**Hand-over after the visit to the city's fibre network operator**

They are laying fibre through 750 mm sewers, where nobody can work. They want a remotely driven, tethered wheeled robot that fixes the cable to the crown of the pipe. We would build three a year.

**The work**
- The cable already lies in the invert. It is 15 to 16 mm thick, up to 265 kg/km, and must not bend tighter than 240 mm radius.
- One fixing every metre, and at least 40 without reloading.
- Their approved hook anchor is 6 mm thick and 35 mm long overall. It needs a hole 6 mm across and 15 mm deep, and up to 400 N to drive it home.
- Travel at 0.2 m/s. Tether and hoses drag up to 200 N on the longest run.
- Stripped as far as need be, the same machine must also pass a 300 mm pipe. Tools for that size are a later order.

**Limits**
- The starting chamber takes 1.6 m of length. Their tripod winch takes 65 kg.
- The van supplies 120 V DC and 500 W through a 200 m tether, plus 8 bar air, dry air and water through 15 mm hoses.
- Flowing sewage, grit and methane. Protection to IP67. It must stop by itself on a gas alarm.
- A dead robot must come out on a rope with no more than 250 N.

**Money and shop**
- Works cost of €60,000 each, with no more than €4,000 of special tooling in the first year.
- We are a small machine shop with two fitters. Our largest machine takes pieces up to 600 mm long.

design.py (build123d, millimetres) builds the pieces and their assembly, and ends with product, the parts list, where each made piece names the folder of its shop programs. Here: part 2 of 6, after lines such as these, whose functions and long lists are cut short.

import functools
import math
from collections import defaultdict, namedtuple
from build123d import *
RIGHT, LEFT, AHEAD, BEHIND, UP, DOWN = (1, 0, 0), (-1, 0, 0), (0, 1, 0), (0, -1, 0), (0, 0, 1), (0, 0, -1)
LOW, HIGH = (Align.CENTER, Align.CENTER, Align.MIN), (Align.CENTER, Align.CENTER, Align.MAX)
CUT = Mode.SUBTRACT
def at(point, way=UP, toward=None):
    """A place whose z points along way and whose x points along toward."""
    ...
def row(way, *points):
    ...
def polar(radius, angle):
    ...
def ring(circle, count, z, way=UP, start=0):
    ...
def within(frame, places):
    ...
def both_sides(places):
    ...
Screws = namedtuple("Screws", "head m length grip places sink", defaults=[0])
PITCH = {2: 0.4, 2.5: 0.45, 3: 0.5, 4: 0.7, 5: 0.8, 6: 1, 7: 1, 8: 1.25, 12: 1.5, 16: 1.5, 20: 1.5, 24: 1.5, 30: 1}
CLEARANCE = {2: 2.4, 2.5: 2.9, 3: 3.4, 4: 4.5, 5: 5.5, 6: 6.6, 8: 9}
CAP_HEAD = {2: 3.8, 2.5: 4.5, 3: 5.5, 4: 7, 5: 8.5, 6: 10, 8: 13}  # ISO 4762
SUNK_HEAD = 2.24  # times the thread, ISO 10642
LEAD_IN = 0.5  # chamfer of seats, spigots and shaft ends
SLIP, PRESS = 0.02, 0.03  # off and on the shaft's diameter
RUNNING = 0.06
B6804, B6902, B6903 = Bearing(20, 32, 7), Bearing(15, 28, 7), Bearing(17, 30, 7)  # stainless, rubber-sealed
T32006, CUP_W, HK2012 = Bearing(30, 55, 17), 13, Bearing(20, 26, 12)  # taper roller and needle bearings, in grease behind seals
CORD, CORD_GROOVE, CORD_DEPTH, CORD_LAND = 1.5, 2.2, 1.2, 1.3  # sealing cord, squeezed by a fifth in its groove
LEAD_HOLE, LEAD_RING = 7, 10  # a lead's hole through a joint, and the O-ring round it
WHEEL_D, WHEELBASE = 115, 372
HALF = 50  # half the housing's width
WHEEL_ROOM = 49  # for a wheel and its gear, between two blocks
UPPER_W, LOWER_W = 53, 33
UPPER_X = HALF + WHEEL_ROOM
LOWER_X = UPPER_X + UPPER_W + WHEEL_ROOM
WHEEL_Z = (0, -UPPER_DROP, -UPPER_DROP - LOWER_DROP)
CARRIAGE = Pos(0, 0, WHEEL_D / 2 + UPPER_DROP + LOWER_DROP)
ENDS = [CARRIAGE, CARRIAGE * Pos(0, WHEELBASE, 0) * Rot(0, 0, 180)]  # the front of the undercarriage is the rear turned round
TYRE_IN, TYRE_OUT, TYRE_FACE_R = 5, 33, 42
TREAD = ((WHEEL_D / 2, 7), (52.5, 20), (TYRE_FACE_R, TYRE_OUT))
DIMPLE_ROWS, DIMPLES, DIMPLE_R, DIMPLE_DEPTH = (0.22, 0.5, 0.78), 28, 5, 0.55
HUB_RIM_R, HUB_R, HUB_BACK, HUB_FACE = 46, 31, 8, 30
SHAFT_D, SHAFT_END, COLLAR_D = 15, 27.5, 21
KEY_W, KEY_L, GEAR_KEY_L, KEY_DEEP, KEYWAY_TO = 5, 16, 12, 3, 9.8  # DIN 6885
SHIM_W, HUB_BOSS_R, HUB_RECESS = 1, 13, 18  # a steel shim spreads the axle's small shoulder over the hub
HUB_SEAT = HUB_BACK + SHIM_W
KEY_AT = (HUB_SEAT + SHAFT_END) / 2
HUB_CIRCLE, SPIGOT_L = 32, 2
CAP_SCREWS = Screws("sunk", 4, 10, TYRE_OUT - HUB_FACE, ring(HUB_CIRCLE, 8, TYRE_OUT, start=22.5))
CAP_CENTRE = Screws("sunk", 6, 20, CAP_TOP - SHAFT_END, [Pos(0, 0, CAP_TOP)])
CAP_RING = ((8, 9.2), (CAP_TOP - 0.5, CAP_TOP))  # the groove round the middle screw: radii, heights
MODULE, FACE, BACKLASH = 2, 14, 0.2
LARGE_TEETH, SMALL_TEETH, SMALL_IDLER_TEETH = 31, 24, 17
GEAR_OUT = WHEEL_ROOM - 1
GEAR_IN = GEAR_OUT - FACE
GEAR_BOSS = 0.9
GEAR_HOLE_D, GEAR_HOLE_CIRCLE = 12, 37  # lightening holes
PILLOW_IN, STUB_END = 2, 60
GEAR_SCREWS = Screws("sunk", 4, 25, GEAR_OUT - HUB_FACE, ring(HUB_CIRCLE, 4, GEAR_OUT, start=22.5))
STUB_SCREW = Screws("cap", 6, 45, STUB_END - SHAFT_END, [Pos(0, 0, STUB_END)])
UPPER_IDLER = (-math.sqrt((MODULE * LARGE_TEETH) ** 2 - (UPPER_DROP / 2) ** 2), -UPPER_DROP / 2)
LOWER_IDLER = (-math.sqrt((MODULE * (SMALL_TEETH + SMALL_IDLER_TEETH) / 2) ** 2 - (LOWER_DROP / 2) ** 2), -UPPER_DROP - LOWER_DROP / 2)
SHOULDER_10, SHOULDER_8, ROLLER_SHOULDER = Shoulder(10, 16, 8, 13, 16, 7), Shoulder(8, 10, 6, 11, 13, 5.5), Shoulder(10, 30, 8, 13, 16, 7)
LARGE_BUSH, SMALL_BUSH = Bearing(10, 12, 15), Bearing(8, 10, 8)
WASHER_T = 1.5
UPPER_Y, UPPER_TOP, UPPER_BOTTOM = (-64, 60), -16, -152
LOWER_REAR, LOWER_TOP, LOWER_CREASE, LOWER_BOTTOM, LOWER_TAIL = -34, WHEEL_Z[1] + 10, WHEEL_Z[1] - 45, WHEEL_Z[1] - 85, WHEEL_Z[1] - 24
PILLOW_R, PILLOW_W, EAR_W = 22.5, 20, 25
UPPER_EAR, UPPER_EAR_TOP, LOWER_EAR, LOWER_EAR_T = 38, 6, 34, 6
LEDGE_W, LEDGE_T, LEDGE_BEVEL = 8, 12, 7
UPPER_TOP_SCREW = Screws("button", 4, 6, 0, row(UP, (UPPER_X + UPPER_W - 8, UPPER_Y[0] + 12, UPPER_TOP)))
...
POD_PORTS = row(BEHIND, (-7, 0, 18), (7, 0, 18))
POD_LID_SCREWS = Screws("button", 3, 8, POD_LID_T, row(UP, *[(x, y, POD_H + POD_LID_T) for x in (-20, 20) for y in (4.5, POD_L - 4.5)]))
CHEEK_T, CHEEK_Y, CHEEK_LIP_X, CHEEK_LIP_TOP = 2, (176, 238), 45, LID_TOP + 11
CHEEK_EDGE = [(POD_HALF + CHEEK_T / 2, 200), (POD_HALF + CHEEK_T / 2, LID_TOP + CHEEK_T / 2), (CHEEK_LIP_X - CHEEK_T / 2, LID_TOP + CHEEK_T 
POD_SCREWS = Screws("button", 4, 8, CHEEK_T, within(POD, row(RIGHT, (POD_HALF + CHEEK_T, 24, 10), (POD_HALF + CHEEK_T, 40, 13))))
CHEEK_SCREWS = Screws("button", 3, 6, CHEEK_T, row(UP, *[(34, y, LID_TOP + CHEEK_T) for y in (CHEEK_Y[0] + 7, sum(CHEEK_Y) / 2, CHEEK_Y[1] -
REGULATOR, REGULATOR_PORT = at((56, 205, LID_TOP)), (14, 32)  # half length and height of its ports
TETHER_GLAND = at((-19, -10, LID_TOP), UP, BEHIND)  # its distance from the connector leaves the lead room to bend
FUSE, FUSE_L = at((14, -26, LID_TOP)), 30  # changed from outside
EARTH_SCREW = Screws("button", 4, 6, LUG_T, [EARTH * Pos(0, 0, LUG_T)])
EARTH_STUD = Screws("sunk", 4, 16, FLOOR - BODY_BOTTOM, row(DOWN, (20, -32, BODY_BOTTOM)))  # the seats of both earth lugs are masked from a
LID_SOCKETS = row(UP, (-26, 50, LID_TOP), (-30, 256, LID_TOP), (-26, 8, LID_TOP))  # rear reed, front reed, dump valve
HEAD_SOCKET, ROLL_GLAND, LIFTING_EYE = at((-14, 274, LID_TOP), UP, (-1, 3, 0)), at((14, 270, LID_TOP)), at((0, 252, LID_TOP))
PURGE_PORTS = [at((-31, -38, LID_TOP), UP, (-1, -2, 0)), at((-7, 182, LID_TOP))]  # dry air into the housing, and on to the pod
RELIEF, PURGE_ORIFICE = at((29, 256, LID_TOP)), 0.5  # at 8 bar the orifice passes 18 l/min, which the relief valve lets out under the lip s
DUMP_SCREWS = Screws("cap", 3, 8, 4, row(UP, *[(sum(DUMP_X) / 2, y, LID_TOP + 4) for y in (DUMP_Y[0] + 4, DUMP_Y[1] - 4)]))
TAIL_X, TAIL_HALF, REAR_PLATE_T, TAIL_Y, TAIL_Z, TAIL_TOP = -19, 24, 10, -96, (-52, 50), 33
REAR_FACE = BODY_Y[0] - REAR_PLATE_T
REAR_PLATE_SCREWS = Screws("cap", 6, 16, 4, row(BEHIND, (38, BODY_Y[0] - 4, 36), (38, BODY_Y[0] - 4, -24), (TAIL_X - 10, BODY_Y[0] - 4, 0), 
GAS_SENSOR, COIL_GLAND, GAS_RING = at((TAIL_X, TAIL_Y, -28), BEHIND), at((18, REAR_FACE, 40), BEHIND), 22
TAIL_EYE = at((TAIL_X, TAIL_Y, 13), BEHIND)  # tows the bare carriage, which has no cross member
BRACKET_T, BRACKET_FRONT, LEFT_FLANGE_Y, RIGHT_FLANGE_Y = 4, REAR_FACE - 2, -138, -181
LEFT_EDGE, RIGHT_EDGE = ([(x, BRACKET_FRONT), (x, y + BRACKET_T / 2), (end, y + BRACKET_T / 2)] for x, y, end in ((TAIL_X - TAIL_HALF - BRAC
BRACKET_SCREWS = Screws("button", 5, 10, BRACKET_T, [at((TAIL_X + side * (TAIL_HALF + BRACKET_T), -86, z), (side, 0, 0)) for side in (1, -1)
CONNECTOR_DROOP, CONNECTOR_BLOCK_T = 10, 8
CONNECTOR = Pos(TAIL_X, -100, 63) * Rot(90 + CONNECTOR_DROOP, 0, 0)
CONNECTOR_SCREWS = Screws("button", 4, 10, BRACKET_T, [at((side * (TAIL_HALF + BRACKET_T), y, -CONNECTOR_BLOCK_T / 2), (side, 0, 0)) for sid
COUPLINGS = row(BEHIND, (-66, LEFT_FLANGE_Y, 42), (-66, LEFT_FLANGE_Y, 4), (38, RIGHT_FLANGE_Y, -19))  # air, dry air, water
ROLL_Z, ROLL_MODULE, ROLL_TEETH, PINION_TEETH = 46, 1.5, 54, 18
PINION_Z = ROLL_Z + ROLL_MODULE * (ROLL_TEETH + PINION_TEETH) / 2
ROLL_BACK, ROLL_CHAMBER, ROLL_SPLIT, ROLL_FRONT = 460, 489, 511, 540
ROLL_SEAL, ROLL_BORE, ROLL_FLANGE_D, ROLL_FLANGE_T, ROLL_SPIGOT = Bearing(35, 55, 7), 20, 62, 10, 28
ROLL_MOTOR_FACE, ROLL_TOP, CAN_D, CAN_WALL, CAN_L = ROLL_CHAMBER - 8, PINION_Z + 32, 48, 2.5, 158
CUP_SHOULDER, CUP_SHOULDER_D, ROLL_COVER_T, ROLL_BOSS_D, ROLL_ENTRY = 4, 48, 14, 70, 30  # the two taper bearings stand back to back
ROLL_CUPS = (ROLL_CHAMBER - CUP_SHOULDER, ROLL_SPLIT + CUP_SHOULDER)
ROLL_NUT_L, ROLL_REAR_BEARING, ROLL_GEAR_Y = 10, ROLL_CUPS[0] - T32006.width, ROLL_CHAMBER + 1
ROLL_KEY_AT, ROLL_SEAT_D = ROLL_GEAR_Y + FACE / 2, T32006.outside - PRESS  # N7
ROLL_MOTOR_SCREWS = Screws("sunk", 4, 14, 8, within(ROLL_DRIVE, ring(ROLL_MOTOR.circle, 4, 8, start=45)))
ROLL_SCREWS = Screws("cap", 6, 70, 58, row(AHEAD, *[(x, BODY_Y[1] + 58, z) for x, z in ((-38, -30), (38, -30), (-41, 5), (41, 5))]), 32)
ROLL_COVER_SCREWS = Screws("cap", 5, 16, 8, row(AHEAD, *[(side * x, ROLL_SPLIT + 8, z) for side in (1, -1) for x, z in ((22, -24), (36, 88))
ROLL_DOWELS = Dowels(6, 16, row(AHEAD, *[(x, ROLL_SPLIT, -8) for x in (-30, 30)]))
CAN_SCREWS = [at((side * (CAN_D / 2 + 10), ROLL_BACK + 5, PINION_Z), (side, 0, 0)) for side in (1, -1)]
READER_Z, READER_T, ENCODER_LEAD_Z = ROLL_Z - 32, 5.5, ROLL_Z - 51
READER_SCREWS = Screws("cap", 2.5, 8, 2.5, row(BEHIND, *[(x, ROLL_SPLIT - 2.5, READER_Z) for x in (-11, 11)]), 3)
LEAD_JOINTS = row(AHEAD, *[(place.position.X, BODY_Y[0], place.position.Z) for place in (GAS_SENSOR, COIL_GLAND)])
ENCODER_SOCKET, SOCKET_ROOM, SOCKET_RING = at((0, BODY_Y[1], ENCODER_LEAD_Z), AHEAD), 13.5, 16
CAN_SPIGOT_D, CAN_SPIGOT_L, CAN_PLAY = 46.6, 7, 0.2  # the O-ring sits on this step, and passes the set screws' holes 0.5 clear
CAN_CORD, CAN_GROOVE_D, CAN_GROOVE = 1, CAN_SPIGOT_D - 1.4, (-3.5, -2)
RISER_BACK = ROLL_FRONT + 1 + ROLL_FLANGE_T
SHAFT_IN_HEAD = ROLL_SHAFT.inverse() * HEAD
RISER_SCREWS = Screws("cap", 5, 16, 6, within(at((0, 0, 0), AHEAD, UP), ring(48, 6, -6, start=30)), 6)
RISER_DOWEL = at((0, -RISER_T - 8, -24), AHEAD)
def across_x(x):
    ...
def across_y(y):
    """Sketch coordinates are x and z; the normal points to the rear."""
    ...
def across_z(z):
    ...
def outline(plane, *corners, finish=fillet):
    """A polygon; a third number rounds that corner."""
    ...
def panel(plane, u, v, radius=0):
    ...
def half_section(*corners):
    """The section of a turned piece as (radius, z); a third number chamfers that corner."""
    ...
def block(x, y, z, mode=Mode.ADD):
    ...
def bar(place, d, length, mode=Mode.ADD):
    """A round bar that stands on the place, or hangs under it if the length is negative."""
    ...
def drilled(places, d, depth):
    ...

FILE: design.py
def seat(places, d, depth, lead=LEAD_IN):
    """A bore that fits, with its lead-in."""
    drilled(places, d, depth)
    with Locations(*places):
        Cone(d / 2, d / 2 + lead, lead, align=HIGH, mode=CUT)


def dowelled(places, d, depth):
    """A blind reamed hole, with the pilot drill's run-on under it."""
    seat(places, d, depth, 0.3)
    drilled(places, d - 0.1, depth + 1)


def tapped(places, m, depth, blind=True):
    """A thread at its major diameter; a blind one has the tap drill's run-on under it."""
    drilled(places, m, depth)
    if blind:
        drilled(places, m - PITCH[m], depth + 1.6 * PITCH[m])


def mouths(screws, frame=Location()):
    return [frame * place * Pos(0, 0, -screws.grip) for place in screws.places]


def tap_for(screws, frame=Location(), through=0):
    tapped(mouths(screws, frame), screws.m, through or screws.length - screws.grip + 1.6 * PITCH[screws.m], blind=not through)


def clear_for(screws, frame=Location(), d=None):
    places, d = within(frame, screws.places), d or CLEARANCE[screws.m]
    drilled(places, d, screws.grip)
    with Locations(*places):
        if screws.head == "sunk":
            Cone(d / 2, SUNK_HEAD * screws.m / 2, (SUNK_HEAD * screws.m - d) / 2, align=HIGH, mode=CUT)
        elif screws.sink:
            Cylinder(math.ceil(CAP_HEAD[screws.m] + 0.5) / 2, screws.sink, align=LOW, mode=CUT)


def paired(screws):
    return screws._replace(places=both_sides(screws.places))


def ream_for(dowels, side, frame=Location()):
    """The holes in the piece that the dowels point into (side 1) or out of (-1)."""
    dowelled([frame * place * Rot(90 + 90 * side, 0, 0) for place in dowels.places], dowels.d, dowels.length / 2 + (0.5 if side > 0 else 0))


def keyseat(place, length, width, depth):
    with BuildSketch(Plane(place)) as slot:
        SlotOverall(length, width)
    extrude(slot.sketch, amount=-depth, mode=CUT)


def key_place(z, shaft_d):
    """On the shaft's crown, with x along the shaft."""
    return at((shaft_d / 2, 0, z), RIGHT, UP)


def keyway(width, reach, z):
    block((0, reach), (-width / 2, width / 2), z, CUT)


def half_tooth(module, teeth, radius, backlash=BACKLASH):
    """Half the angle that a 20 degree involute tooth takes up at that radius."""
    pitch, pressure = module * teeth / 2, math.radians(20)
    roll = math.acos(min(pitch * math.cos(pressure) / radius, 1))
    return math.degrees((math.pi * module - backlash) / (4 * pitch) + math.tan(pressure) - pressure - math.tan(roll) + roll)


def spur(module, teeth, z):
    """The outline of a spur gear, with a tooth on the x axis."""
    pitch = module * teeth / 2
    root, tip = pitch - 1.25 * module, pitch + module
    start = max(root, pitch * math.cos(math.radians(20)))
    with BuildSketch(across_z(z)) as sketch:
        with BuildLine():
            for k in range(teeth):
                middle, step = 360 * k / teeth, 360 / teeth
                flank = lambda r, side, middle=middle: polar(r, middle + side * half_tooth(module, teeth, r))
                for side in (-1, 1):
                    ThreePointArc(flank(start, side), flank((start + tip) / 2, side), flank(tip, side))
                    if start > root:
                        Line(flank(root, side), flank(start, side))
                ThreePointArc(flank(tip, -1), polar(tip, middle), flank(tip, 1))
                ThreePointArc(flank(root, 1), polar(root, middle + step / 2), flank(root, -1, middle + step))
        make_face()
    return sketch.sketch


def inner_ring(bearing):
    """The diameter up to which a shoulder may touch a ball bearing's inner ring."""
    return round(bearing.bore + 0.32 * (bearing.outside - bearing.bore), 1)


# ---------------------------------------------------------------- wheels and their gears


def make_wheel_hub():
    with BuildPart() as hub:
        revolve(half_section((SHAFT_D / 2, HUB_SEAT, LEAD_IN), (HUB_R, HUB_SEAT), (HUB_R, 1, LEAD_IN), (HUB_RIM_R, 1, LEAD_IN), (HUB_RIM_R, TYRE_IN), (HUB_R, HUB_FACE), (SHAFT_D / 2, HUB_FACE, LEAD_IN)), Axis.Z)
        with BuildSketch(across_z(HUB_SEAT)):  # lightening recess
            Circle(HUB_R)
            Circle(HUB_BOSS_R, mode=CUT)
        extrude(amount=HUB_RECESS - HUB_SEAT, mode=CUT)
        keyway(KEY_W, KEYWAY_TO, (0, HUB_FACE))
        tap_for(CAP_SCREWS)
    return hub.part


def tyre_section():
    with BuildSketch(Plane.XZ) as section:
        with BuildLine():
            Polyline(TREAD[2], (HUB_R + 4, TYRE_OUT), (HUB_R, HUB_FACE), (HUB_RIM_R, TYRE_IN), (WHEEL_D / 2 - 2, TYRE_IN))
            RadiusArc((WHEEL_D / 2 - 2, TYRE_IN), TREAD[0], -2)
            ThreePointArc(*TREAD)
        make_face()
    return section.sketch


def make_tyre():
    tread = Edge.make_three_point_arc(*[(r, 0, z) for r, z in TREAD])
    with BuildPart() as tyre:
        revolve(tyre_section(), Axis.Z)
        for k, share in enumerate(DIMPLE_ROWS):
            centre = tread @ share + (tread @ share - tread.arc_center).normalized() * (DIMPLE_R - DIMPLE_DEPTH)
            with Locations((0, 0, centre.Z)), PolarLocations(centre.X, DIMPLES, (k + 0.5) * 180 / DIMPLES):
                Sphere(DIMPLE_R, mode=CUT)
    return tyre.part


def make_hub_cap():
    ((inner, outer), (floor, top)), spigot = CAP_RING, (SHAFT_D - SLIP) / 2
    with BuildPart() as cap:
        revolve(half_section((0, HUB_FACE - SPIGOT_L), (spigot, HUB_FACE - SPIGOT_L, LEAD_IN), (spigot, HUB_FACE), (HUB_R - 0.5, HUB_FACE), (HUB_R - 0.5, TYRE_OUT, LEAD_IN), (10.5, TYRE_OUT), (10.5, top, LEAD_IN), (0, top)), Axis.Z)
        with BuildSketch(across_z(top)):
            Circle(outer)
            Circle(inner, mode=CUT)
        extrude(amount=floor - top, mode=CUT)
        clear_for(CAP_SCREWS)
        clear_for(CAP_CENTRE)
    return cap.part


def wheel_gear(teeth):
    """Screwed to a wheel's face; its stub runs in the pillow block."""
    spigot, shoulder = (SHAFT_D - SLIP) / 2, WHEEL_ROOM + PILLOW_IN
    with BuildPart() as gear:
        extrude(spur(MODULE, teeth, GEAR_IN), amount=FACE)
        revolve(half_section((0, HUB_FACE - SPIGOT_L), (spigot, HUB_FACE - SPIGOT_L, LEAD_IN), (spigot, HUB_FACE), (20.5, HUB_FACE, LEAD_IN), (20.5, GEAR_OUT), (9.5, GEAR_OUT), (9.5, shoulder), (SHAFT_D / 2, shoulder), (SHAFT_D / 2, STUB_END, LEAD_IN), (0, STUB_END)), Axis.Z)
        clear_for(GEAR_SCREWS)
        clear_for(STUB_SCREW)
    return gear.part


def make_large_wheel_gear():
    return wheel_gear(LARGE_TEETH)


def make_small_wheel_gear():
    return wheel_gear(SMALL_TEETH)


def bored_gear(module, teeth, bore, boss_d, under, over):
    """Teeth from z = 0 to FACE, with a boss under and over them."""
    with BuildPart() as gear:
        extrude(spur(module, teeth, 0), amount=FACE)
        bar(Pos(0, 0, -under), boss_d, under + FACE + over)
        seat([Pos(0, 0, FACE + over), at((0, 0, -under), DOWN)], bore, under + FACE + over, 0.3)
    return gear.part


def shaft_gear(teeth):
    with BuildPart() as gear:
        add(bored_gear(MODULE, teeth, SHAFT_D, 19, 0, 1))
        keyway(KEY_W, KEYWAY_TO, (0, FACE + 1))
    return gear.part


def make_large_shaft_gear():
    with BuildPart() as gear:
        add(shaft_gear(LARGE_TEETH))
        drilled(ring(GEAR_HOLE_CIRCLE, 6, FACE, start=30), GEAR_HOLE_D, FACE)
    return gear.part


def make_small_shaft_gear():
    return shaft_gear(SMALL_TEETH)


def make_large_idler():
    with BuildPart() as gear:
        add(bored_gear(MODULE, LARGE_TEETH, LARGE_BUSH.outside, 19, GEAR_BOSS, GEAR_BOSS))
        drilled(ring(GEAR_HOLE_CIRCLE, 6, FACE, start=30), GEAR_HOLE_D, FACE)
    return gear.part


def make_small_idler():
    with BuildPart() as gear:
        add(bored_gear(MODULE, SMALL_IDLER_TEETH, SMALL_BUSH.outside, 14, 0, GEAR_BOSS))
        drilled([at((0, 0, 0), DOWN)], SHOULDER_8.head + 1, FACE + 1.1 - SHOULDER_8.length)  # the screw's head lies in the gear, clear of the tyre
    return gear.part


def make_axle_gear():
    with BuildPart() as gear:
        add(bored_gear(MODULE, LARGE_TEETH, AXLE_D, 26, 1, 0))
        revolve(half_section((AXLE_D / 2, -1), (13, -1), (inner_ring(B6903) / 2, -AXLE_SHOULDER - TRAIN_X), (AXLE_D / 2, -AXLE_SHOULDER - TRAIN_X)), Axis.Z)
        keyway(AXLE_KEY_W, AXLE_D / 2 + 2.8, (-FACE, FACE))
    return gear.part


def shaft_end_screw(width):
    return Screws("button", 6, 12, WASHER_T + 0.5, [at((0, 0, -width - FACE - 1 - WASHER_T), DOWN)])


def gear_key_place(width):
    return key_place(-width - (FACE + 0.5) / 2, SHAFT_D)


def extension_shaft(width):
    """Through a block of that width: gear seat, two bearing seats, collar, wheel seat."""
    end, slip, middle = -width - FACE - 0.5, (SHAFT_D - SLIP) / 2, B6903.bore / 2 - 0.1
    with BuildPart() as shaft:
        revolve(half_section((0, end), (slip, end, LEAD_IN), (slip, -width), (B6902.bore / 2, -width), (B6902.bore / 2, B6902.width - width), (middle, B6902.width - width, 0.3), (middle, -B6903.width), (B6903.bore / 2, -B6903.width), (B6903.bore / 2, 0),
                             (COLLAR_D / 2, 0), (COLLAR_D / 2, HUB_SEAT), (slip, HUB_SEAT), (slip, SHAFT_END, LEAD_IN), (0, SHAFT_END)), Axis.Z)
        keyseat(key_place(KEY_AT, SHAFT_D), KEY_L, KEY_W, KEY_DEEP)
        keyseat(gear_key_place(width), GEAR_KEY_L, KEY_W, KEY_DEEP)
        tap_for(CAP_CENTRE)
        tap_for(shaft_end_screw(width))
    return shaft.part


def make_upper_shaft():
    return extension_shaft(UPPER_W)


def make_lower_shaft():
    return extension_shaft(LOWER_W)


# ---------------------------------------------------------------- undercarriage


def shaft_seats(x, width, z):
    seat([at((x, 0, z), LEFT)], B6902.outside, B6902.width)
    seat([at((x + width, 0, z), RIGHT)], B6903.outside, B6903.width)
    drilled([at((x, 0, z), LEFT)], 25, width)


@functools.cache
def make_upper_block():
    with BuildPart() as upper:
        extrude(outline(across_x(UPPER_X), (UPPER_Y[0], UPPER_TOP), (UPPER_Y[0], UPPER_BOTTOM, 34), (UPPER_Y[1], UPPER_BOTTOM, 8), (UPPER_Y[1], UPPER_TOP)), amount=UPPER_W)
        drilled([at((UPPER_X, 0, 0), LEFT)], 2 * PILLOW_R, PILLOW_IN + PILLOW_W + 1)  # the round seat locates the pillow block
        face = UPPER_X + UPPER_W
        extrude(outline(across_y(UPPER_Y[0]), (face, UPPER_TOP), (face + LEDGE_W, UPPER_TOP - LEDGE_BEVEL), (face + LEDGE_W, UPPER_TOP - LEDGE_T), (face, UPPER_TOP - LEDGE_T)), amount=UPPER_Y[0] - UPPER_Y[1])
        for y, z, depth in (((-46, 50), (-96, -38), 34), ((-49, -20), (-136, -101), 46), ((20, 41), (-146, -101), 46)):  # lightening pockets
            extrude(panel(across_x(face), y, z, 9), amount=-depth, mode=CUT)
        shaft_seats(UPPER_X, UPPER_W, WHEEL_Z[1])
        tapped([at((UPPER_X, *UPPER_IDLER), LEFT)], SHOULDER_10.m, UPPER_W - 34, blind=False)
        tap_for(UPPER_PILLOW_SCREWS)
        tap_for(STRUT_UPPER)
        tap_for(UPPER_TOP_SCREW)
        clear_for(CROSS_SCREWS)
        ream_for(CROSS_DOWEL, 1)
    return upper.part


def make_upper_block_left():
    with BuildPart() as upper:
        add(make_upper_block())
        mirror(about=Plane.YZ, mode=Mode.REPLACE)
    return upper.part


@functools.cache
def make_lower_block():
    with BuildPart() as lower:
        extrude(outline(across_x(LOWER_X), (LOWER_REAR - 2, LOWER_TOP), (LOWER_REAR - 2, LOWER_CREASE), (LOWER_REAR + 8, LOWER_BOTTOM - 3), (24, LOWER_BOTTOM - 3, 12), (36, LOWER_TAIL, 9), (UPPER_Y[1], LOWER_TAIL), (UPPER_Y[1], LOWER_TOP)), amount=LOWER_W)
        drilled([at((LOWER_X, 0, WHEEL_Z[1]), LEFT)], 2 * PILLOW_R, LOWER_W)  # the round seat locates the pillow block
        block((LOWER_X, LOWER_X + LOWER_W), (-PILLOW_R, PILLOW_R), (WHEEL_Z[1], LOWER_TOP), CUT)
        shaft_seats(LOWER_X, LOWER_W, WHEEL_Z[2])
        tapped([at((LOWER_X, *LOWER_IDLER), LEFT)], SHOULDER_8.m, SHOULDER_8.thread + 2)
        for screws in (LOWER_PILLOW_SCREWS, TIE_SCREWS, STRUT_LOWER):
            tap_for(screws)
    return lower.part


def make_lower_block_left():
    with BuildPart() as lower:
        add(make_lower_block())
        mirror(about=Plane.YZ, mode=Mode.REPLACE)
    return lower.part


def pillow(x, z, ear, ear_z):
    """A bearing housing with a round back and two ears; a relief under each ear lets it sit down."""
    r = PILLOW_R - RUNNING
    with BuildPart() as housing:
        with BuildSketch(across_x(x)) as face:
            with Locations((0, z)):
                Circle(r)
            with Locations((0, sum(ear_z) / 2)):
                Rectangle(2 * ear, ear_z[1] - ear_z[0])
            fillet([v for v in face.vertices() if abs(v.Y - ear_z[1]) < 0.01 and abs(v.X) < ear - 1], 2.6)
            with Locations(*[(side * (math.sqrt(r ** 2 - (ear_z[0] - z) ** 2) + 1), ear_z[0] - 1) for side in (-1, 1)]):
                Circle(2.6, mode=CUT)
        extrude(amount=EAR_W)
        block((x + PILLOW_W, x + EAR_W), (-PILLOW_R - 0.5, PILLOW_R + 0.5), (z - PILLOW_R, z + PILLOW_R), CUT)
        seat([at((x, 0, z), LEFT)], B6902.outside, B6902.width)
        drilled([at((x, 0, z), LEFT)], 24, PILLOW_W)
    return housing.part


def make_upper_pillow_block():
    with BuildPart() as housing:
        add(pillow(UPPER_X + PILLOW_IN, 0, UPPER_EAR, (UPPER_TOP, UPPER_EAR_TOP)))
        clear_for(UPPER_PILLOW_SCREWS)
        for side in (1, -1):  # a slot in the end of each ear
            keyseat(at((UPPER_X + PILLOW_IN + EAR_W / 2 - 3, side * UPPER_EAR, UPPER_EAR_TOP - 11), (0, side, 0)), 9, 3, 3)
    return housing.part


def make_lower_pillow_block():
    with BuildPart() as housing:
        add(pillow(LOWER_X + PILLOW_IN, WHEEL_Z[1], LOWER_EAR, (LOWER_TOP, LOWER_TOP + LOWER_EAR_T)))
        clear_for(LOWER_PILLOW_SCREWS)
    return housing.part


def make_cross_member():
    low, high = CROSS_Z
    half = [(UPPER_X, low), (UPPER_X, high), (SADDLE_HALF, high, 9), (SADDLE_HALF, BODY_BOTTOM)]
    with BuildPart() as member:
        extrude(outline(across_y(UPPER_Y[0]), *half, *[(-x, *rest) for x, *rest in half[::-1]]), amount=-CROSS_T)
        tap_for(paired(CROSS_SCREWS))
        clear_for(SADDLE_SCREWS)
        ream_for(paired(CROSS_DOWEL), -1)
        ream_for(SADDLE_DOWELS, -1)
        tapped([TOW_EYE], 8, CROSS_T, blind=False)
    return member.part


def make_strut():  # ties the two blocks of a corner
    with BuildPart() as strut:
        extrude(panel(across_y(UPPER_Y[1]), STRUT_X, STRUT_Z, 4), amount=-STRUT_T)
        clear_for(STRUT_UPPER)
        clear_for(STRUT_LOWER)
    return strut.part


def make_tie():
    with BuildPart() as tie:
        extrude(panel(across_z(LOWER_TOP), (LOWER_X, LOWER_X + LOWER_W), (TIE_FROM, WHEELBASE - TIE_FROM), 2), amount=TIE_T)
        clear_for(TIE_SCREWS)
        clear_for(TIE_SCREWS, Pos(0, WHEELBASE - 2 * TIE_SCREWS.places[0].position.Y, 0))
    return tie.part


# ---------------------------------------------------------------- housing and travel drive


def room_outline(z, grown=0):
    return panel(across_z(z), (-ROOM_HALF - grown, ROOM_HALF + grown), (BODY_Y[0] + END_WALL - grown, BODY_Y[1] - END_WALL + grown), ROOM_R + grown)


def make_housing():
    pins = row(LEFT, *[(-HALF, y, 0) for y in IDLER_Y])
    with BuildPart() as housing:
        extrude(panel(across_z(BODY_BOTTOM), (-HALF, HALF), BODY_Y, 3), amount=BODY_TOP - BODY_BOTTOM)
        extrude(room_outline(FLOOR), amount=BODY_TOP - FLOOR, mode=CUT)
        extrude(room_outline(BODY_TOP, CORD_LAND + CORD_GROOVE) - room_outline(BODY_TOP, CORD_LAND), amount=-CORD_DEPTH, mode=CUT)
        drilled(AXLE_ENDS, 26.5, WALL)
        drilled(AXLE_ENDS, B6903.outside + 4, CORD_DEPTH)  # the seal cap's O-ring
        seat([end * Pos(0, 0, -CORD_DEPTH) for end in AXLE_ENDS], B6903.outside, HALF - AXLE_SHOULDER - CORD_DEPTH, 0.3)
        for end in AXLE_ENDS:
            tap_for(SEAL_CAP_SCREWS, end)
        drilled(pins, PIN_HEAD_D, PIN_HEAD_T)
        seat([pin * Pos(0, 0, -PIN_HEAD_T) for pin in pins], LARGE_BUSH.bore, WALL - PIN_HEAD_T, 0.3)
        for screws in (LID_SCREWS, paired(SIDE_SCREWS), SADDLE_SCREWS, REAR_PLATE_SCREWS, ROLL_SCREWS):
            tap_for(screws)
        tap_for(SADDLE_SCREWS, CARRIAGE.inverse() * ENDS[1])
        for end in ENDS:
            ream_for(SADDLE_DOWELS, 1, CARRIAGE.inverse() * end)
        clear_for(EARTH_STUD)
        tapped([ENCODER_SOCKET], 8, END_WALL, blind=False)
        clear_for(FLOOR_SCREWS)
        clear_for(CONVERTER_SCREWS, CONVERTER)
        drilled([place * Rot(180, 0, 0) for place in LEAD_JOINTS], LEAD_HOLE, END_WALL)
    return housing.part

def make_lid():
    with BuildPart() as lid:
        extrude(panel(across_z(BODY_TOP), (-HALF, HALF), BODY_Y, 3), amount=LID_T)
        for screws in (LID_SCREWS, REAR_SCREWS, MANIFOLD_SCREWS):
            clear_for(screws)
        tap_for(paired(CHEEK_SCREWS))
        tapped([TETHER_GLAND], 16, LID_T, blind=False)
        tapped([HEAD_SOCKET, FUSE, RELIEF], 12, LID_T, blind=False)
        tapped([ROLL_GLAND, LIFTING_EYE, *LID_SOCKETS], 8, LID_T, blind=False)
        tapped(PURGE_PORTS, 5, LID_T, blind=False)
        extrude(panel(across_z(BODY_TOP), *RELAY_ROOM, 3.2), amount=2, mode=CUT)
        drilled(row(UP, (*REAR_WELL, LID_TOP)), 13, LID_T)
        drilled(row(UP, (*WIRE_WELL, LID_TOP)), LEAD_HOLE, LID_T)
        tap_for(EARTH_SCREW)
        tap_for(DUMP_SCREWS)
    return lid.part


def make_seal_cap():
    spigot, floor = (B6903.outside - SLIP) / 2, SEAL_CAP_T - AXLE_SEAL.width
    deep = HALF - AXLE_SHOULDER - B6903.width
    with BuildPart() as cap:
        revolve(half_section((12, -deep), (spigot, -deep, 0.3), (spigot, 0), (SEAL_CAP_D / 2, 0), (SEAL_CAP_D / 2, SEAL_CAP_T, LEAD_IN), (AXLE_SEAL.outside / 2, SEAL_CAP_T, LEAD_IN), (AXLE_SEAL.outside / 2, floor), (12, floor)), Axis.Z)
        clear_for(SEAL_CAP_SCREWS)
    return cap.part


def axle(which, collar_from):
    """z runs to the robot's right. The gears are clamped between the collar and the left bearing."""
    slip, journal, seat_r = (SHAFT_D - SLIP) / 2, B6903.bore / 2, (AXLE_D - SLIP) / 2
    end = [(journal, AXLE_SHOULDER), (journal, HALF + HUB_BACK, 0.2), (slip, HALF + HUB_BACK), (slip, HALF + SHAFT_END, LEAD_IN), (0, HALF + SHAFT_END)]
    length, middle = AXLE_KEYS[which]
    with BuildPart() as shaft:
        revolve(half_section(*[(r, -z, *rest) for r, z, *rest in end[::-1]], (seat_r, -AXLE_SHOULDER, LEAD_IN), (seat_r, collar_from), (AXLE_COLLAR / 2, collar_from), (AXLE_COLLAR / 2, AXLE_SHOULDER, 1.5), *end), Axis.Z)
        keyseat(key_place(middle, AXLE_D), length, AXLE_KEY_W, AXLE_KEY_DEEP)
        for side in (1, -1):
            keyseat(key_place(side * (HALF + KEY_AT), SHAFT_D), KEY_L, KEY_W, KEY_DEEP)
            tap_for(STUB_SCREW, at((0, 0, side * HALF), (0, 0, side)))
    return shaft.part


def make_rear_axle():
    return axle("rear", MOTOR_X - BEVEL_FRONT)


def make_front_axle():
    return axle("front", TRAIN_X + FACE)


def make_idler_pin():  # pressed in with retaining compound, which seals the wall
    tight, running, groove = (LARGE_BUSH.bore + PRESS) / 2, (LARGE_BUSH.bore - SLIP) / 2, 4
    with BuildPart() as pin:
        revolve(half_section((0, 0), (PIN_HEAD_D / 2 - 0.1, 0, 0.3), (PIN_HEAD_D / 2 - 0.1, PIN_HEAD_T), (tight, PIN_HEAD_T), (tight, WALL - 0.5), (running, WALL), (running, PIN_GROOVE), (groove, PIN_GROOVE),
                             (groove, PIN_GROOVE + 1.05), (running, PIN_GROOVE + 1.05), (running, PIN_GROOVE + 3.5, LEAD_IN), (0, PIN_GROOVE + 3.5)), Axis.Z)
    return pin.part


def fixings(screws, y):
    """Those of the screws that stand between two places along the robot."""
    return screws._replace(places=[place for place in screws.places if y[0] < place.position.Y < y[1]])


def make_motor_plate():  # carries the motor and both bearings of the pinion's shaft
    rib, arch, bore = MOTOR_FACE - PLATE_T, -MOUNT_TOP, SOCKET_Y[0] - 0.5
    with BuildPart() as plate:
        extrude(outline(across_x(MOUNT_X), (MOUNT_Y, FLOOR), (MOUNT_Y + PLATE_T, FLOOR), (MOUNT_Y + PLATE_T, arch), (rib, arch), (rib, FLOOR), (MOTOR_FACE, FLOOR), (MOTOR_FACE, PLATE_TOP), (rib, PLATE_TOP),
                        (rib, MOUNT_TOP), (MOUNT_Y, MOUNT_TOP)), amount=PLATE_X[1] - MOUNT_X)
        seat([at((MOTOR_X, MOTOR_FACE, 0), AHEAD)], DRIVE_MOTOR.boss + 0.1, MOTOR_FACE - bore)
        seat([at((MOTOR_X, MOUNT_Y, 0), BEHIND)], HK2012.outside - PRESS, bore - MOUNT_Y)
        clear_for(MOTOR_SCREWS)
        for screws in (FLOOR_SCREWS, TRAY_SCREWS):
            tap_for(fixings(screws, (MOUNT_Y, MOTOR_FACE)))
    return plate.part


def make_pinion_shaft():  # z runs forward from the rear axle; the motor's key drives it in the slot
    r, slip, (neck, end), depth = HK2012.bore / 2, (AXLE_D - SLIP) / 2, SOCKET_Y, DRIVE_MOTOR.seat
    with BuildPart() as shaft:
        revolve(half_section((0, BEVEL_FRONT), (slip, BEVEL_FRONT, LEAD_IN), (slip, BEVEL_BACK), (r, BEVEL_BACK), (r, neck), (SOCKET_D / 2, neck, LEAD_IN), (SOCKET_D / 2, end, LEAD_IN),
                             (DRIVE_MOTOR.shaft / 2, end, LEAD_IN), (DRIVE_MOTOR.shaft / 2, end - depth), (0, end - depth)), Axis.Z)
        keyseat(key_place(end, SOCKET_D), 2 * depth - 1, DRIVE_MOTOR.key, SOCKET_D / 2 - DRIVE_MOTOR.key)
        keyseat(key_place(PINION_KEY_AT, AXLE_D), FACE, AXLE_KEY_W, AXLE_KEY_DEEP)
        tap_for(PINION_SCREW)
    return shaft.part


def make_motor_cradle():
    with BuildPart() as cradle:
        extrude(panel(across_y(CRADLE_Y), PLATE_X, (FLOOR, PLATE_TOP), 1), amount=-PLATE_T)
        seat([at((MOTOR_X, CRADLE_Y + PLATE_T, 0), AHEAD)], DRIVE_MOTOR.can_d + 0.2, PLATE_T)
        for screws in (FLOOR_SCREWS, TRAY_SCREWS):
            tap_for(fixings(screws, (CRADLE_Y, CRADLE_Y + PLATE_T)))
    return cradle.part


def make_board_tray():
    with BuildPart() as tray:
        extrude(panel(across_z(PLATE_TOP), PLATE_X, TRAY_Y, 3), amount=TRAY_T)
        clear_for(TRAY_SCREWS)
        tapped(STANDOFFS, 3, TRAY_T, blind=False)
        tap_for(GYRO_SCREWS, GYRO, through=TRAY_T)
        tap_for(GUARD_SCREWS, through=TRAY_T)
    return tray.part


def make_gear_guard():
    with BuildPart() as guard:
        extrude(panel(across_z(TRAY_TOP), GUARD_X, GUARD_Y, 3), amount=GUARD_T)
        drilled([place * Pos(0, 0, GUARD_T) for place in STANDOFFS if place.position.X < 0], 8, GUARD_T)
        clear_for(GUARD_SCREWS)
    return guard.part


def board():
    with BuildPart() as laminate:
        extrude(panel(Plane.XY, (-BOARD_W / 2, BOARD_W / 2), (-BOARD_L / 2, BOARD_L / 2)), amount=BOARD_T)
        drilled([Pos(x, y, BOARD_T) for x, y in BOARD_HOLES], 3.2, BOARD_T)
    return laminate.part


def make_drive_board():
    return board()


def make_control_board():
    return board()


# ---------------------------------------------------------------- side modules and braces


@functools.cache
def make_side_block():
    gap, inner = BRACE_CYL.side / 2 + 0.5, HALF + SIDE_WEB
    with BuildPart() as side:
        extrude(outline(across_y(SIDE_Y[0]), (HALF, SIDE_BOTTOM), (SIDE_X - 7, SIDE_BOTTOM), (SIDE_X, SIDE_BOTTOM + 7), (SIDE_X, SIDE_SHOULDER), (SIDE_FLAT, LID_TOP), (HALF, LID_TOP)), amount=SIDE_Y[0] - SIDE_Y[1])
        rear, front = BRACE_Y
        extrude(outline(across_x(inner), (rear - gap, LID_TOP + 1), (rear - gap, BRACE_FOOT), (front + gap, BRACE_FOOT), (front + gap, LID_TOP + 1), (front - gap, LID_TOP + 1), (front - gap, SIDE_ROOM_TOP),
                        (TUBE_SLOT[1], SIDE_ROOM_TOP), (TUBE_SLOT[1], LID_TOP + 1), (TUBE_SLOT[0], LID_TOP + 1), (TUBE_SLOT[0], SIDE_ROOM_TOP), (rear + gap, SIDE_ROOM_TOP), (rear + gap, LID_TOP + 1)), amount=SIDE_X - inner, mode=CUT)
        drilled(row(RIGHT, *[(SIDE_X, y, BRACE_FOOT + 5.2) for y in (rear - gap, front + gap)]), 10.4, SIDE_X - inner)  # corner reliefs
        clear_for(SIDE_SCREWS)
        clear_for(BRACE_FOOT_SCREWS)
        tap_for(SIDE_PLATE_SCREWS)
        tap_for(STRIP_SCREWS, SLOPE)
        tapped([REGULATOR], 6, 10)
        mouth = GUIDE_BUSH_Z[1] + GUIDE_BUSH.width
        drilled([bore * Pos(0, 0, LID_TOP) for bore in GUIDE_BORES], GUIDE_BUSH.outside + 3, LID_TOP - mouth)
        seat([bore * Pos(0, 0, mouth) for bore in GUIDE_BORES], GUIDE_BUSH.outside, mouth - GUIDE_BUSH_Z[0])
        drilled(GUIDE_BORES, GUIDE_BUSH.bore + 1, -SIDE_BOTTOM)
    return side.part


def make_side_block_left():
    with BuildPart() as side:
        add(make_side_block())
        mirror(about=Plane.YZ, mode=Mode.REPLACE)
    return side.part


def make_side_plate():
    (rear, front), (low, high) = PLATE_Y, SIDE_PLATE_Z
    with BuildPart() as plate:
        extrude(outline(across_x(SIDE_X), (rear, low, 3), (front, low, 3), (front, EAR_TOP, 3), (front - EAR_L, EAR_TOP, 3), (front - EAR_L, high, 5.5), (rear + EAR_L, high, 5.5), (rear + EAR_L, EAR_TOP, 3), (rear, EAR_TOP, 3)), amount=SIDE_PLATE_T)
        (x, start, z), (_, end, _) = BLEND_TIPS
        extrude(outline(across_y(start), (x, z), (x + BLEND, z), (x + BLEND, z - BLEND)), amount=start - end, mode=CUT)
        with Locations(*row(RIGHT, *BLEND_TIPS)):
            Cone(0, BLEND, BLEND, align=LOW, mode=CUT)
        clear_for(SIDE_PLATE_SCREWS)
        clear_for(EAR_SCREWS)
    return plate.part


def make_rub_strip():
    with BuildPart() as strip:
        extrude(panel(Plane.XY, (-STRIP[0] / 2, STRIP[0] / 2), (-STRIP[1] / 2, STRIP[1] / 2), 3), amount=STRIP[2])
        clear_for(STRIP_SCREWS)
    return strip.part


def arm_place(side, angle=ARM_ANGLE):
    x, z = polar(1, angle)
    return at((side * ARM_PIVOT[0], ARM_SEAT, ARM_PIVOT[1]), AHEAD, (side * x, 0, z))


@functools.cache
def arm_block(end):
    """The right block of the rear (0) or the front (1) brace."""
    (inner, outer), (low, high), (rear, front) = BLOCK_X, BLOCK_Z, BLOCK_Y[end]
    with BuildPart() as holder:
        extrude(outline(across_y(rear), (inner, low), (outer, low), (outer, high - BLOCK_BEVEL), (outer - BLOCK_BEVEL, high), (inner, high)), amount=rear - front)
        if end:
            block((inner, TOP_PLATE_HALF[end] + 1), (front, TOP_PLATE_Y[end][1]), BLOCK_Z)
        for angle in (*ARM_RANGE, ARM_ANGLE):  # the arm swings between two flanks
            with Locations(arm_place(1, angle) * Pos(0, 0, -SHIM_T)):
                Box(3 * ARM_W, ARM_W, ARM_T, align=(Align.MIN, Align.CENTER, Align.MIN), mode=CUT)
        bar(arm_place(1) * Pos(0, 0, -SHIM_T), ARM_W + 0.4, ARM_T, CUT)
        tap_for(PIVOT_SCREW, arm_place(1))
        seat([at((BRACE_X, 0, low), DOWN)], BRACE_CYL.rod + 0.1, ROD_END - low, 0.3)
        seat([at((GUIDE_X, GUIDE_OFF[end], low), DOWN)], GUIDE_BUSH.bore, GUIDE_ROD_TOP - low, 0.3)
        clear_for(ROD_SCREW)
        clear_for(GUIDE_ROD_SCREWS[end])
        tap_for(TOP_PLATE_SCREWS[end])
        clear_for(BLOCK_SCREWS[end])
        tap_for(BLOCK_SCREWS[end])
    return holder.part


def make_arm_block():
    return arm_block(0)


def make_front_arm_block():
    return arm_block(1)


def make_arm_block_left():
    with BuildPart() as holder:
        add(make_arm_block())
        mirror(about=Plane.YZ, mode=Mode.REPLACE)
    return holder.part


def make_front_arm_block_left():
    with BuildPart() as holder:
        add(make_front_arm_block())
        mirror(about=Plane.YZ, mode=Mode.REPLACE)
    return holder.part


def make_arm_stub():
    with BuildPart() as stub:
        with BuildSketch():
            Circle(ARM_W / 2)
            Rectangle(ARM_LAP[1] - LAP_RELIEF, ARM_W, align=(Align.MIN, Align.CENTER))
        extrude(amount=ARM_T)
        block(ARM_LAP, (-ARM_W, ARM_W), (ARM_T / 2, ARM_T), CUT)
        clear_for(PIVOT_SCREW, d=8.4)
        tap_for(LAP_SCREWS, through=ARM_T / 2)
    return stub.part


def make_arm_bar():
    with BuildPart() as arm:
        extrude(outline(Plane.XY, (ARM_LAP[0], -ARM_W / 2), (ARM_L, -ARM_W / 2, 3), (ARM_L, ARM_W / 2, 3), (ARM_LAP[0], ARM_W / 2)), amount=ARM_T)
        block(ARM_LAP, (-ARM_W, ARM_W), (0, ARM_T / 2), CUT)
        clear_for(LAP_SCREWS)
        tapped([at((ARM_L, 0, ARM_T / 2), RIGHT)], 6, 12)
    return arm.part


def top_plate(end):
    with BuildPart() as plate:
        extrude(panel(across_z(BLOCK_Z[1]), (-TOP_PLATE_HALF[end], TOP_PLATE_HALF[end]), TOP_PLATE_Y[end], 3), amount=TOP_PLATE_T)
        clear_for(paired(TOP_PLATE_SCREWS[end]))
    return plate.part


def make_top_plate():
    return top_plate(0)


def make_front_top_plate():
    return top_plate(1)


# ---------------------------------------------------------------- cameras and valves on the lid


def make_optic_housing():
    """Holds a window and a potted camera or lamp; retaining compound holds and seals it."""
    r = (OPTIC_D - RUNNING) / 2
    with BuildPart() as housing:
        revolve(half_section((OPTIC_BORE / 2, -OPTIC_L, 0.3), (r, -OPTIC_L, LEAD_IN), (r, 0), (BEZEL_D / 2, 0), (BEZEL_D / 2, BEZEL_T, 0.8), (5.5, BEZEL_T, 0.8), (5.5, BEZEL_T / 2), (OPTIC_BORE / 2, BEZEL_T / 2)), Axis.Z)
        drilled(ring(OPTIC_D, 4, BEZEL_T, start=45), 1.5, 1.2)
    return housing.part


def rear_room(z, grown=0):  # for the leads
    return panel(across_z(z), (REAR_X - 23 - grown, REAR_X + 23 + grown), (REAR_WELL[1] - 8 - grown, REAR_WELL[1] + 8 + grown), 5.2 + grown)


def make_rear_camera_block():
    half = REAR_PITCH + 4
    with BuildPart() as holder:
        extrude(panel(across_z(LID_TOP), (REAR_X - half, REAR_X + half), REAR_Y, 2), amount=REAR_TOP - LID_TOP)
        extrude(rear_room(LID_TOP), amount=REAR_TOP - LID_TOP - 3, mode=CUT)
        extrude(rear_room(LID_TOP, CORD_LAND + CORD_GROOVE) - rear_room(LID_TOP, CORD_LAND), amount=CORD_DEPTH, mode=CUT)
        seat(REAR_OPTICS, OPTIC_D, REAR_WELL[1] - REAR_Y[0] - 3)
        block((REAR_X - half, REAR_X + half), (REAR_Y[0], REAR_Y[0] + 0.4), [REAR_SEAM + k * 0.6 for k in (-1, 1)], CUT)
        drilled([REAR_GROMMET], GROMMET_D, REAR_WALL + 1)
        tap_for(REAR_SCREWS)
    return holder.part


def make_manifold():
    low, high = DECK_Z
    with BuildPart() as manifold:
        block((-MANIFOLD_HALF, MANIFOLD_HALF), MANIFOLD_Y, (LID_TOP, low))
        extrude(panel(across_z(low), (-DECK_HALF, DECK_HALF), MANIFOLD_Y, 3), amount=high - low)
        for (k, side, port), place in MANIFOLD_PORTS.items():  # working ports
            x = (2 * port - 1) * VALVE_PORT
            drilled([place], VALVE_BORE, MANIFOLD_HALF if len(VALVE_SIDES[k]) == 2 else MANIFOLD_HALF - side * x + 1.5)
            drilled([Pos(x, place.position.Y, high)], 2, high - PORT_Z[port])
        tapped(MANIFOLD_PORTS.values(), 5, 5.3)
        tapped([SUPPLY_PORT, SPINDLE_AIR], 7, 7.1)
        drilled([SUPPLY_PORT], 4, MANIFOLD_HALF + 1)
        drilled([SPINDLE_AIR], 4, MANIFOLD_HALF + VALVE_PORT + 2)
        drilled([Pos(-VALVE_PORT, SPINDLE_AIR.position.Y, high)], VALVE_BORE, high - SPINDLE_AIR.position.Z)
        drilled(GALLERY_PLUGS[:1], 5, MANIFOLD_Y[1] - MANIFOLD_Y[0])
        drilled(GALLERY_PLUGS[2:], 5, GALLERY_Z - LID_TOP)
        tapped(GALLERY_PLUGS, 6, 6.6)
        drilled([Pos(0, y, high) for y in VALVE_Y], VALVE_BORE, high - GALLERY_Z)
        drilled([Pos(*WIRE_WELL, high)], LEAD_HOLE, high - LID_TOP)
        for side in (1, -1):  # the valves' exhaust ports open into these grooves
            keyseat(at((2 * side * VALVE_PORT, (MANIFOLD_Y[0] + MANIFOLD_Y[1]) / 2 + 2, high), UP, AHEAD), VALVE_Y[-1] - VALVE_Y[0] + 16, 4, 2.5)
        tap_for(VALVE_SCREWS)
        tap_for(COVER_SCREWS, through=high - low)
        tap_for(MANIFOLD_SCREWS)
    return manifold.part


def make_valve_cover():
    """Set on the deck with flange sealant; the valves exhaust into it, and out through a check valve."""
    (rear, front), deck, (step, step_top), room = MANIFOLD_Y, DECK_Z[1], COVER_STEP, (-VALVE_ROOM, VALVE_ROOM)
    with BuildPart() as cover:
        extrude(panel(across_z(deck), (-DECK_HALF, DECK_HALF), MANIFOLD_Y, 3), amount=COVER_TOP - deck)
        extrude(panel(across_z(step_top), (-22, 22), (rear - 5, step), 3.2), amount=COVER_TOP - step_top, mode=CUT)
        extrude(panel(across_z(deck), room, (step + COVER_WALL, front - 2), 2.6), amount=COVER_TOP - deck - COVER_WALL, mode=CUT)
        for x, y in ((room, (rear + COVER_WALL, step + 9)), ((0, DECK_HALF - COVER_WALL), (WIRE_WELL[1], VALVE_Y[-1]))):  # ways for the exhaust and the coils' wires
            extrude(panel(across_z(deck), x, y, 2.6), amount=step_top - deck - COVER_WALL, mode=CUT)
        clear_for(COVER_SCREWS)
        tapped([VENT], 5, COVER_WALL, blind=False)
    return cover.part


def pod_room(z, grown=0):
    return panel(across_z(z), (-13 - grown, 13 + grown), (6 - grown, POD_L - OPTIC_L - 1 + grown), 6.5 + grown)


def make_pod():
    with BuildPart() as pod:
        extrude(panel(Plane.XY, (-POD_HALF, POD_HALF), (0, POD_L), 2), amount=POD_H)
        extrude(pod_room(3), amount=POD_H, mode=CUT)
        extrude(pod_room(POD_H, CORD_LAND + CORD_GROOVE) - pod_room(POD_H, CORD_LAND), amount=-CORD_DEPTH, mode=CUT)
        seat(POD_OPTICS, OPTIC_D, OPTIC_L + 6)
        tapped(POD_PORTS[:1], 5, 8, blind=False)
        tapped(POD_PORTS[1:], 8, 8, blind=False)
        tap_for(POD_LID_SCREWS)
        tap_for(paired(POD_SCREWS), POD.inverse())
    return pod.part


def make_pod_lid():
    with BuildPart() as lid:
        extrude(panel(across_z(POD_H), (-POD_HALF, POD_HALF), (0, POD_L), 2), amount=POD_LID_T)
        clear_for(POD_LID_SCREWS)
    return lid.part


def bent(plane, t, *path):
    """The edge view of sheet t thick, bent along a path on its middle at an inner radius of t."""
    with BuildSketch(plane) as edge:
        with BuildLine() as middle:
            FilletPolyline(*path, radius=1.5 * t)
        trace(middle.line, line_width=t)
    return edge.sketch


@functools.cache
def make_pod_cheek():
    rear, front = CHEEK_Y
    with BuildPart() as cheek:
        extrude(bent(across_y(rear), CHEEK_T, *CHEEK_EDGE), amount=front - rear, dir=AHEAD)
        extrude(outline(across_x(0), (rear, LID_TOP), (front, LID_TOP), (front, 160, 10), (front - 14, 186, 5), (rear, 160, 5)), amount=HALF, mode=Mode.INTERSECT)
        clear_for(POD_SCREWS)
        clear_for(CHEEK_SCREWS)
    return cheek.part


def make_pod_cheek_left():
    with BuildPart() as cheek:
        add(make_pod_cheek())
        mirror(about=Plane.YZ, mode=Mode.REPLACE)
    return cheek.part


# ---------------------------------------------------------------- tail


def make_rear_plate():
    with BuildPart() as plate:
        extrude(panel(across_y(BODY_Y[0]), (-HALF, HALF), TAIL_Z, 8), amount=REAR_PLATE_T)
        block((TAIL_X - TAIL_HALF, TAIL_X + TAIL_HALF), (TAIL_Y, REAR_FACE), (TAIL_Z[0], TAIL_TOP))
        clear_for(REAR_PLATE_SCREWS)
        tap_for(BRACKET_SCREWS)
        tapped([GAS_SENSOR], 20, 13)
        tapped([TAIL_EYE], 8, 15)
        drilled([GAS_SENSOR], LEAD_HOLE, BODY_Y[0] - TAIL_Y)
        drilled(LEAD_JOINTS, LEAD_RING + 2 * CORD, CORD_DEPTH)
        drilled([GAS_SENSOR], GAS_RING + 2 * CORD, CORD_DEPTH)  # the sensor's O-ring
        tapped([COIL_GLAND], 8, REAR_PLATE_T, blind=False)
    return plate.part


def make_connector_block():
    with BuildPart() as holder:
        extrude(outline(Plane.XY, (-TAIL_HALF, -26), (TAIL_HALF, -26), (TAIL_HALF, 17, 18), (-TAIL_HALF, 17, 18)), amount=-CONNECTOR_BLOCK_T)
        tapped([Location()], 24, CONNECTOR_BLOCK_T, blind=False)
        tap_for(CONNECTOR_SCREWS)
    return holder.part


def hose_bracket(edge, cheek, flange, couplings):
    with BuildPart() as bracket:
        extrude(bent(across_z(TAIL_Z[0]), BRACKET_T, *edge), amount=150, dir=UP)
        extrude(outline(across_x(-100), *cheek), amount=200, mode=Mode.INTERSECT)
        extrude(outline(across_y(0), *flange), amount=200, mode=Mode.INTERSECT)
        drilled(couplings, 13.5, BRACKET_T)
        clear_for(BRACKET_SCREWS)
        clear_for(CONNECTOR_SCREWS, CONNECTOR)
    return bracket.part


def make_left_hose_bracket():
    return hose_bracket(LEFT_EDGE, [(BRACKET_FRONT, -19, 4), (BRACKET_FRONT, 59, 4), (-150, 59), (-150, -19)], [(0, -19), (0, 59), (-81, 59, 12), (-81, -19, 12)], COUPLINGS[:2])


def make_right_hose_bracket():
    return hose_bracket(RIGHT_EDGE, [(BRACKET_FRONT, -34, 4), (BRACKET_FRONT, 59, 4), (-104, 59, 4), (-112, 28, 8), (-168, -4, 8), (-190, -4), (-190, -34)], [(0, -34), (61, -34, 3), (61, -4, 14), (14, -4), (14, 60), (0, 60)], COUPLINGS[2:])

# ---------------------------------------------------------------- roll unit


def roll_outline(y):
    return outline(across_y(y), (-HALF, BODY_BOTTOM, 8), (HALF, BODY_BOTTOM, 8), (HALF, 78, 20), (24, ROLL_TOP, 20), (-24, ROLL_TOP, 20), (-HALF, 78, 20))


def gear_chamber(y, grown=0):
    with BuildSketch(across_y(y)) as chamber:
        for z, radius in ((ROLL_Z, 43.5), (PINION_Z, 23), (ENCODER_LEAD_Z, 9)):
            with Locations((0, z)):
                Circle(radius + grown)
        fillet([v for v in chamber.vertices() if abs(v.X) > 1 and all(abs(v.Y - z) > 0.01 for z in (ROLL_Z, PINION_Z, ENCODER_LEAD_Z))], 6 - grown)
    return chamber.sketch


def make_roll_housing():
    entry = [(HALF + 10, 150), (HALF + 10, LID_TOP), (ROLL_ENTRY, LID_TOP), (ROLL_ENTRY, ROLL_Z - ROLL_ENTRY, 11)]
    with BuildPart() as housing:
        extrude(roll_outline(BODY_Y[1]), amount=BODY_Y[1] - ROLL_SPLIT)
        extrude(outline(across_y(BODY_Y[1]), *entry, *[(-x, *rest) for x, *rest in entry[::-1]]), amount=BODY_Y[1] - ROLL_BACK, mode=CUT)  # the lines enter the shaft here
        extrude(gear_chamber(ROLL_SPLIT), amount=ROLL_SPLIT - ROLL_CHAMBER, mode=CUT)
        extrude(panel(across_z(BODY_BOTTOM), (-29, 29), (BODY_Y[1] + 6, ROLL_SPLIT - 15), 6.5), amount=27, mode=CUT)  # lightening pocket
        seat([at((0, ROLL_BACK, ROLL_Z), BEHIND)], ROLL_SEAT_D, ROLL_CUPS[0] - ROLL_BACK)
        drilled([at((0, ROLL_CHAMBER, ROLL_Z), AHEAD)], CUP_SHOULDER_D, CUP_SHOULDER)
        seat([at((0, ROLL_BACK, PINION_Z), BEHIND)], CAN_D + CAN_PLAY, ROLL_MOTOR_FACE - CAN_SPIGOT_L - ROLL_BACK)
        seat([at((0, ROLL_MOTOR_FACE - CAN_SPIGOT_L, PINION_Z), BEHIND)], CAN_SPIGOT_D + CAN_PLAY, CAN_SPIGOT_L)
        drilled([at((0, ROLL_CHAMBER, PINION_Z), AHEAD)], ROLL_MOTOR.boss + 0.1, ROLL_CHAMBER - ROLL_MOTOR_FACE)
        drilled([at((0, ROLL_CHAMBER, ENCODER_LEAD_Z), AHEAD)], SOCKET_ROOM, ROLL_CHAMBER - BODY_Y[1])
        drilled([ENCODER_SOCKET * Rot(180, 0, 0)], SOCKET_RING + 2 * CORD, CORD_DEPTH)
        clear_for(ROLL_MOTOR_SCREWS)
        clear_for(ROLL_SCREWS)
        tap_for(ROLL_COVER_SCREWS)
        ream_for(ROLL_DOWELS, -1)
        tapped(CAN_SCREWS, 4, 10.5, blind=False)
        drilled([place * Pos(0, 0, 12) for place in CAN_SCREWS], 6, 12)
    return housing.part


def make_roll_cover():
    with BuildPart() as cover:
        extrude(roll_outline(ROLL_SPLIT), amount=-ROLL_COVER_T)
        bar(at((0, ROLL_SPLIT, ROLL_Z), AHEAD), ROLL_BOSS_D, ROLL_FRONT - ROLL_SPLIT)
        extrude(gear_chamber(ROLL_SPLIT, 1.5 + CORD_GROOVE) - gear_chamber(ROLL_SPLIT, 1.5), amount=-CORD_DEPTH, mode=CUT)
        seat([at((0, ROLL_FRONT, ROLL_Z), AHEAD)], ROLL_SEAT_D, ROLL_FRONT - ROLL_CUPS[1])
        drilled([at((0, ROLL_SPLIT, ROLL_Z), BEHIND)], CUP_SHOULDER_D, CUP_SHOULDER)
        seat([at((0, ROLL_SPLIT, PINION_Z), BEHIND)], B6903.outside - 0.02, B6903.width)  # the pinion's outboard bearing, N7
        drilled([at((0, ROLL_SPLIT, PINION_Z), BEHIND)], 25, B6903.width + 1.5)
        clear_for(ROLL_COVER_SCREWS)
        clear_for(ROLL_SCREWS)
        ream_for(ROLL_DOWELS, 1)
        tap_for(READER_SCREWS)
    return cover.part


def make_roll_shaft():
    """Hollow for the head's lines; its rear end is threaded M30 x 1."""
    rear, r, shoulder, spigot = ROLL_REAR_BEARING - ROLL_NUT_L, T32006.bore / 2, ROLL_CUPS[1] + T32006.width, (ROLL_SPIGOT - SLIP) / 2
    with BuildPart() as shaft:
        revolve(half_section((ROLL_BORE / 2, rear, 1.5), (r, rear, 0.7), (r, ROLL_REAR_BEARING - 2.5), (r - 0.8, ROLL_REAR_BEARING - 2.5), (r - 0.8, ROLL_REAR_BEARING + 0.5), (r, ROLL_REAR_BEARING + 0.5), (r, shoulder),
                             (ROLL_SEAL.bore / 2, shoulder, LEAD_IN), (ROLL_SEAL.bore / 2, ROLL_FRONT + 1), (ROLL_FLANGE_D / 2, ROLL_FRONT + 1, LEAD_IN), (ROLL_FLANGE_D / 2, RISER_BACK, LEAD_IN), (spigot, RISER_BACK),
                             (spigot, RISER_BACK + 4, LEAD_IN), (ROLL_BORE / 2, RISER_BACK + 4, 1)), Axis.Z)
        keyseat(key_place(ROLL_KEY_AT, T32006.bore), FACE, AXLE_KEY_W, AXLE_KEY_DEEP)
        tap_for(RISER_SCREWS, SHAFT_IN_HEAD, through=ROLL_FLANGE_T)
        seat([SHAFT_IN_HEAD * RISER_DOWEL * Pos(0, 0, 8)], 6, ROLL_FLANGE_T, 0.3)
    return shaft.part


def make_roll_nut():
    """Its outside is the rear seal's running face; thread sealant locks it and closes the thread."""
    with BuildPart() as nut:
        revolve(half_section((T32006.bore / 2, 0), (ROLL_SEAL.bore / 2, 0, LEAD_IN), (ROLL_SEAL.bore / 2, ROLL_NUT_L, 0.3), (T32006.bore / 2, ROLL_NUT_L)), Axis.Z)
        block((-20, 20), (-2.5, 2.5), (0, 2), CUT)  # for a face spanner
    return nut.part


def make_roll_gear():
    """With the encoder's hub it spaces the two cones; its boss is ground at assembly to preload them by 0.02."""
    boss = ROLL_GEAR_Y - ROLL_CUPS[0]
    with BuildPart() as gear:
        add(bored_gear(ROLL_MODULE, ROLL_TEETH, T32006.bore + SLIP, 38, boss, 0))
        keyway(AXLE_KEY_W, T32006.bore / 2 + 2.8, (-boss, FACE))
        drilled(ring(56, 8, FACE, start=22.5), GEAR_HOLE_D, FACE)
    return gear.part


def make_roll_pinion():
    """Its journal runs in a bearing in the cover, which also keeps it on the motor's shaft."""
    shoulder = ROLL_SPLIT - ROLL_GEAR_Y
    end, r, journal = shoulder + B6903.width, ROLL_MOTOR.shaft / 2, B6903.bore / 2
    with BuildPart() as gear:
        extrude(spur(ROLL_MODULE, PINION_TEETH, 0), amount=FACE)
        revolve(half_section((0, FACE), (10.5, FACE), (10.5, shoulder), (journal, shoulder), (journal, end, LEAD_IN), (0, end)), Axis.Z)
        seat([Pos(0, 0, end), at((0, 0, 0), DOWN)], ROLL_MOTOR.shaft, end, 0.3)
        keyway(ROLL_MOTOR.key, r + 1.4, (0, end))
    return gear.part


def make_motor_can():
    r, spigot, floor, (rear, front), step = CAN_D / 2, CAN_SPIGOT_D / 2, CAN_GROOVE_D / 2, CAN_GROOVE, -CAN_SPIGOT_L - LEAD_IN
    with BuildPart() as can:
        revolve(half_section((r - CAN_WALL, 0), (spigot, 0, LEAD_IN), (spigot, front), (floor, front), (floor, rear), (spigot, rear), (spigot, step), (r, step, 0.3), (r, -CAN_L, 0.3), (r - CAN_WALL, -CAN_L, 0.3)), Axis.Z)
    return can.part


def make_can_cap():
    r = CAN_D / 2 - CAN_WALL - 0.1
    with BuildPart() as cap:
        revolve(half_section((0, -6), (r, -6, LEAD_IN), (r, 0), (CAN_D / 2, 0), (CAN_D / 2, 3, 1), (0, 3)), Axis.Z)
        tapped([Pos(0, 0, 3)], 8, 9, blind=False)
    return cap.part
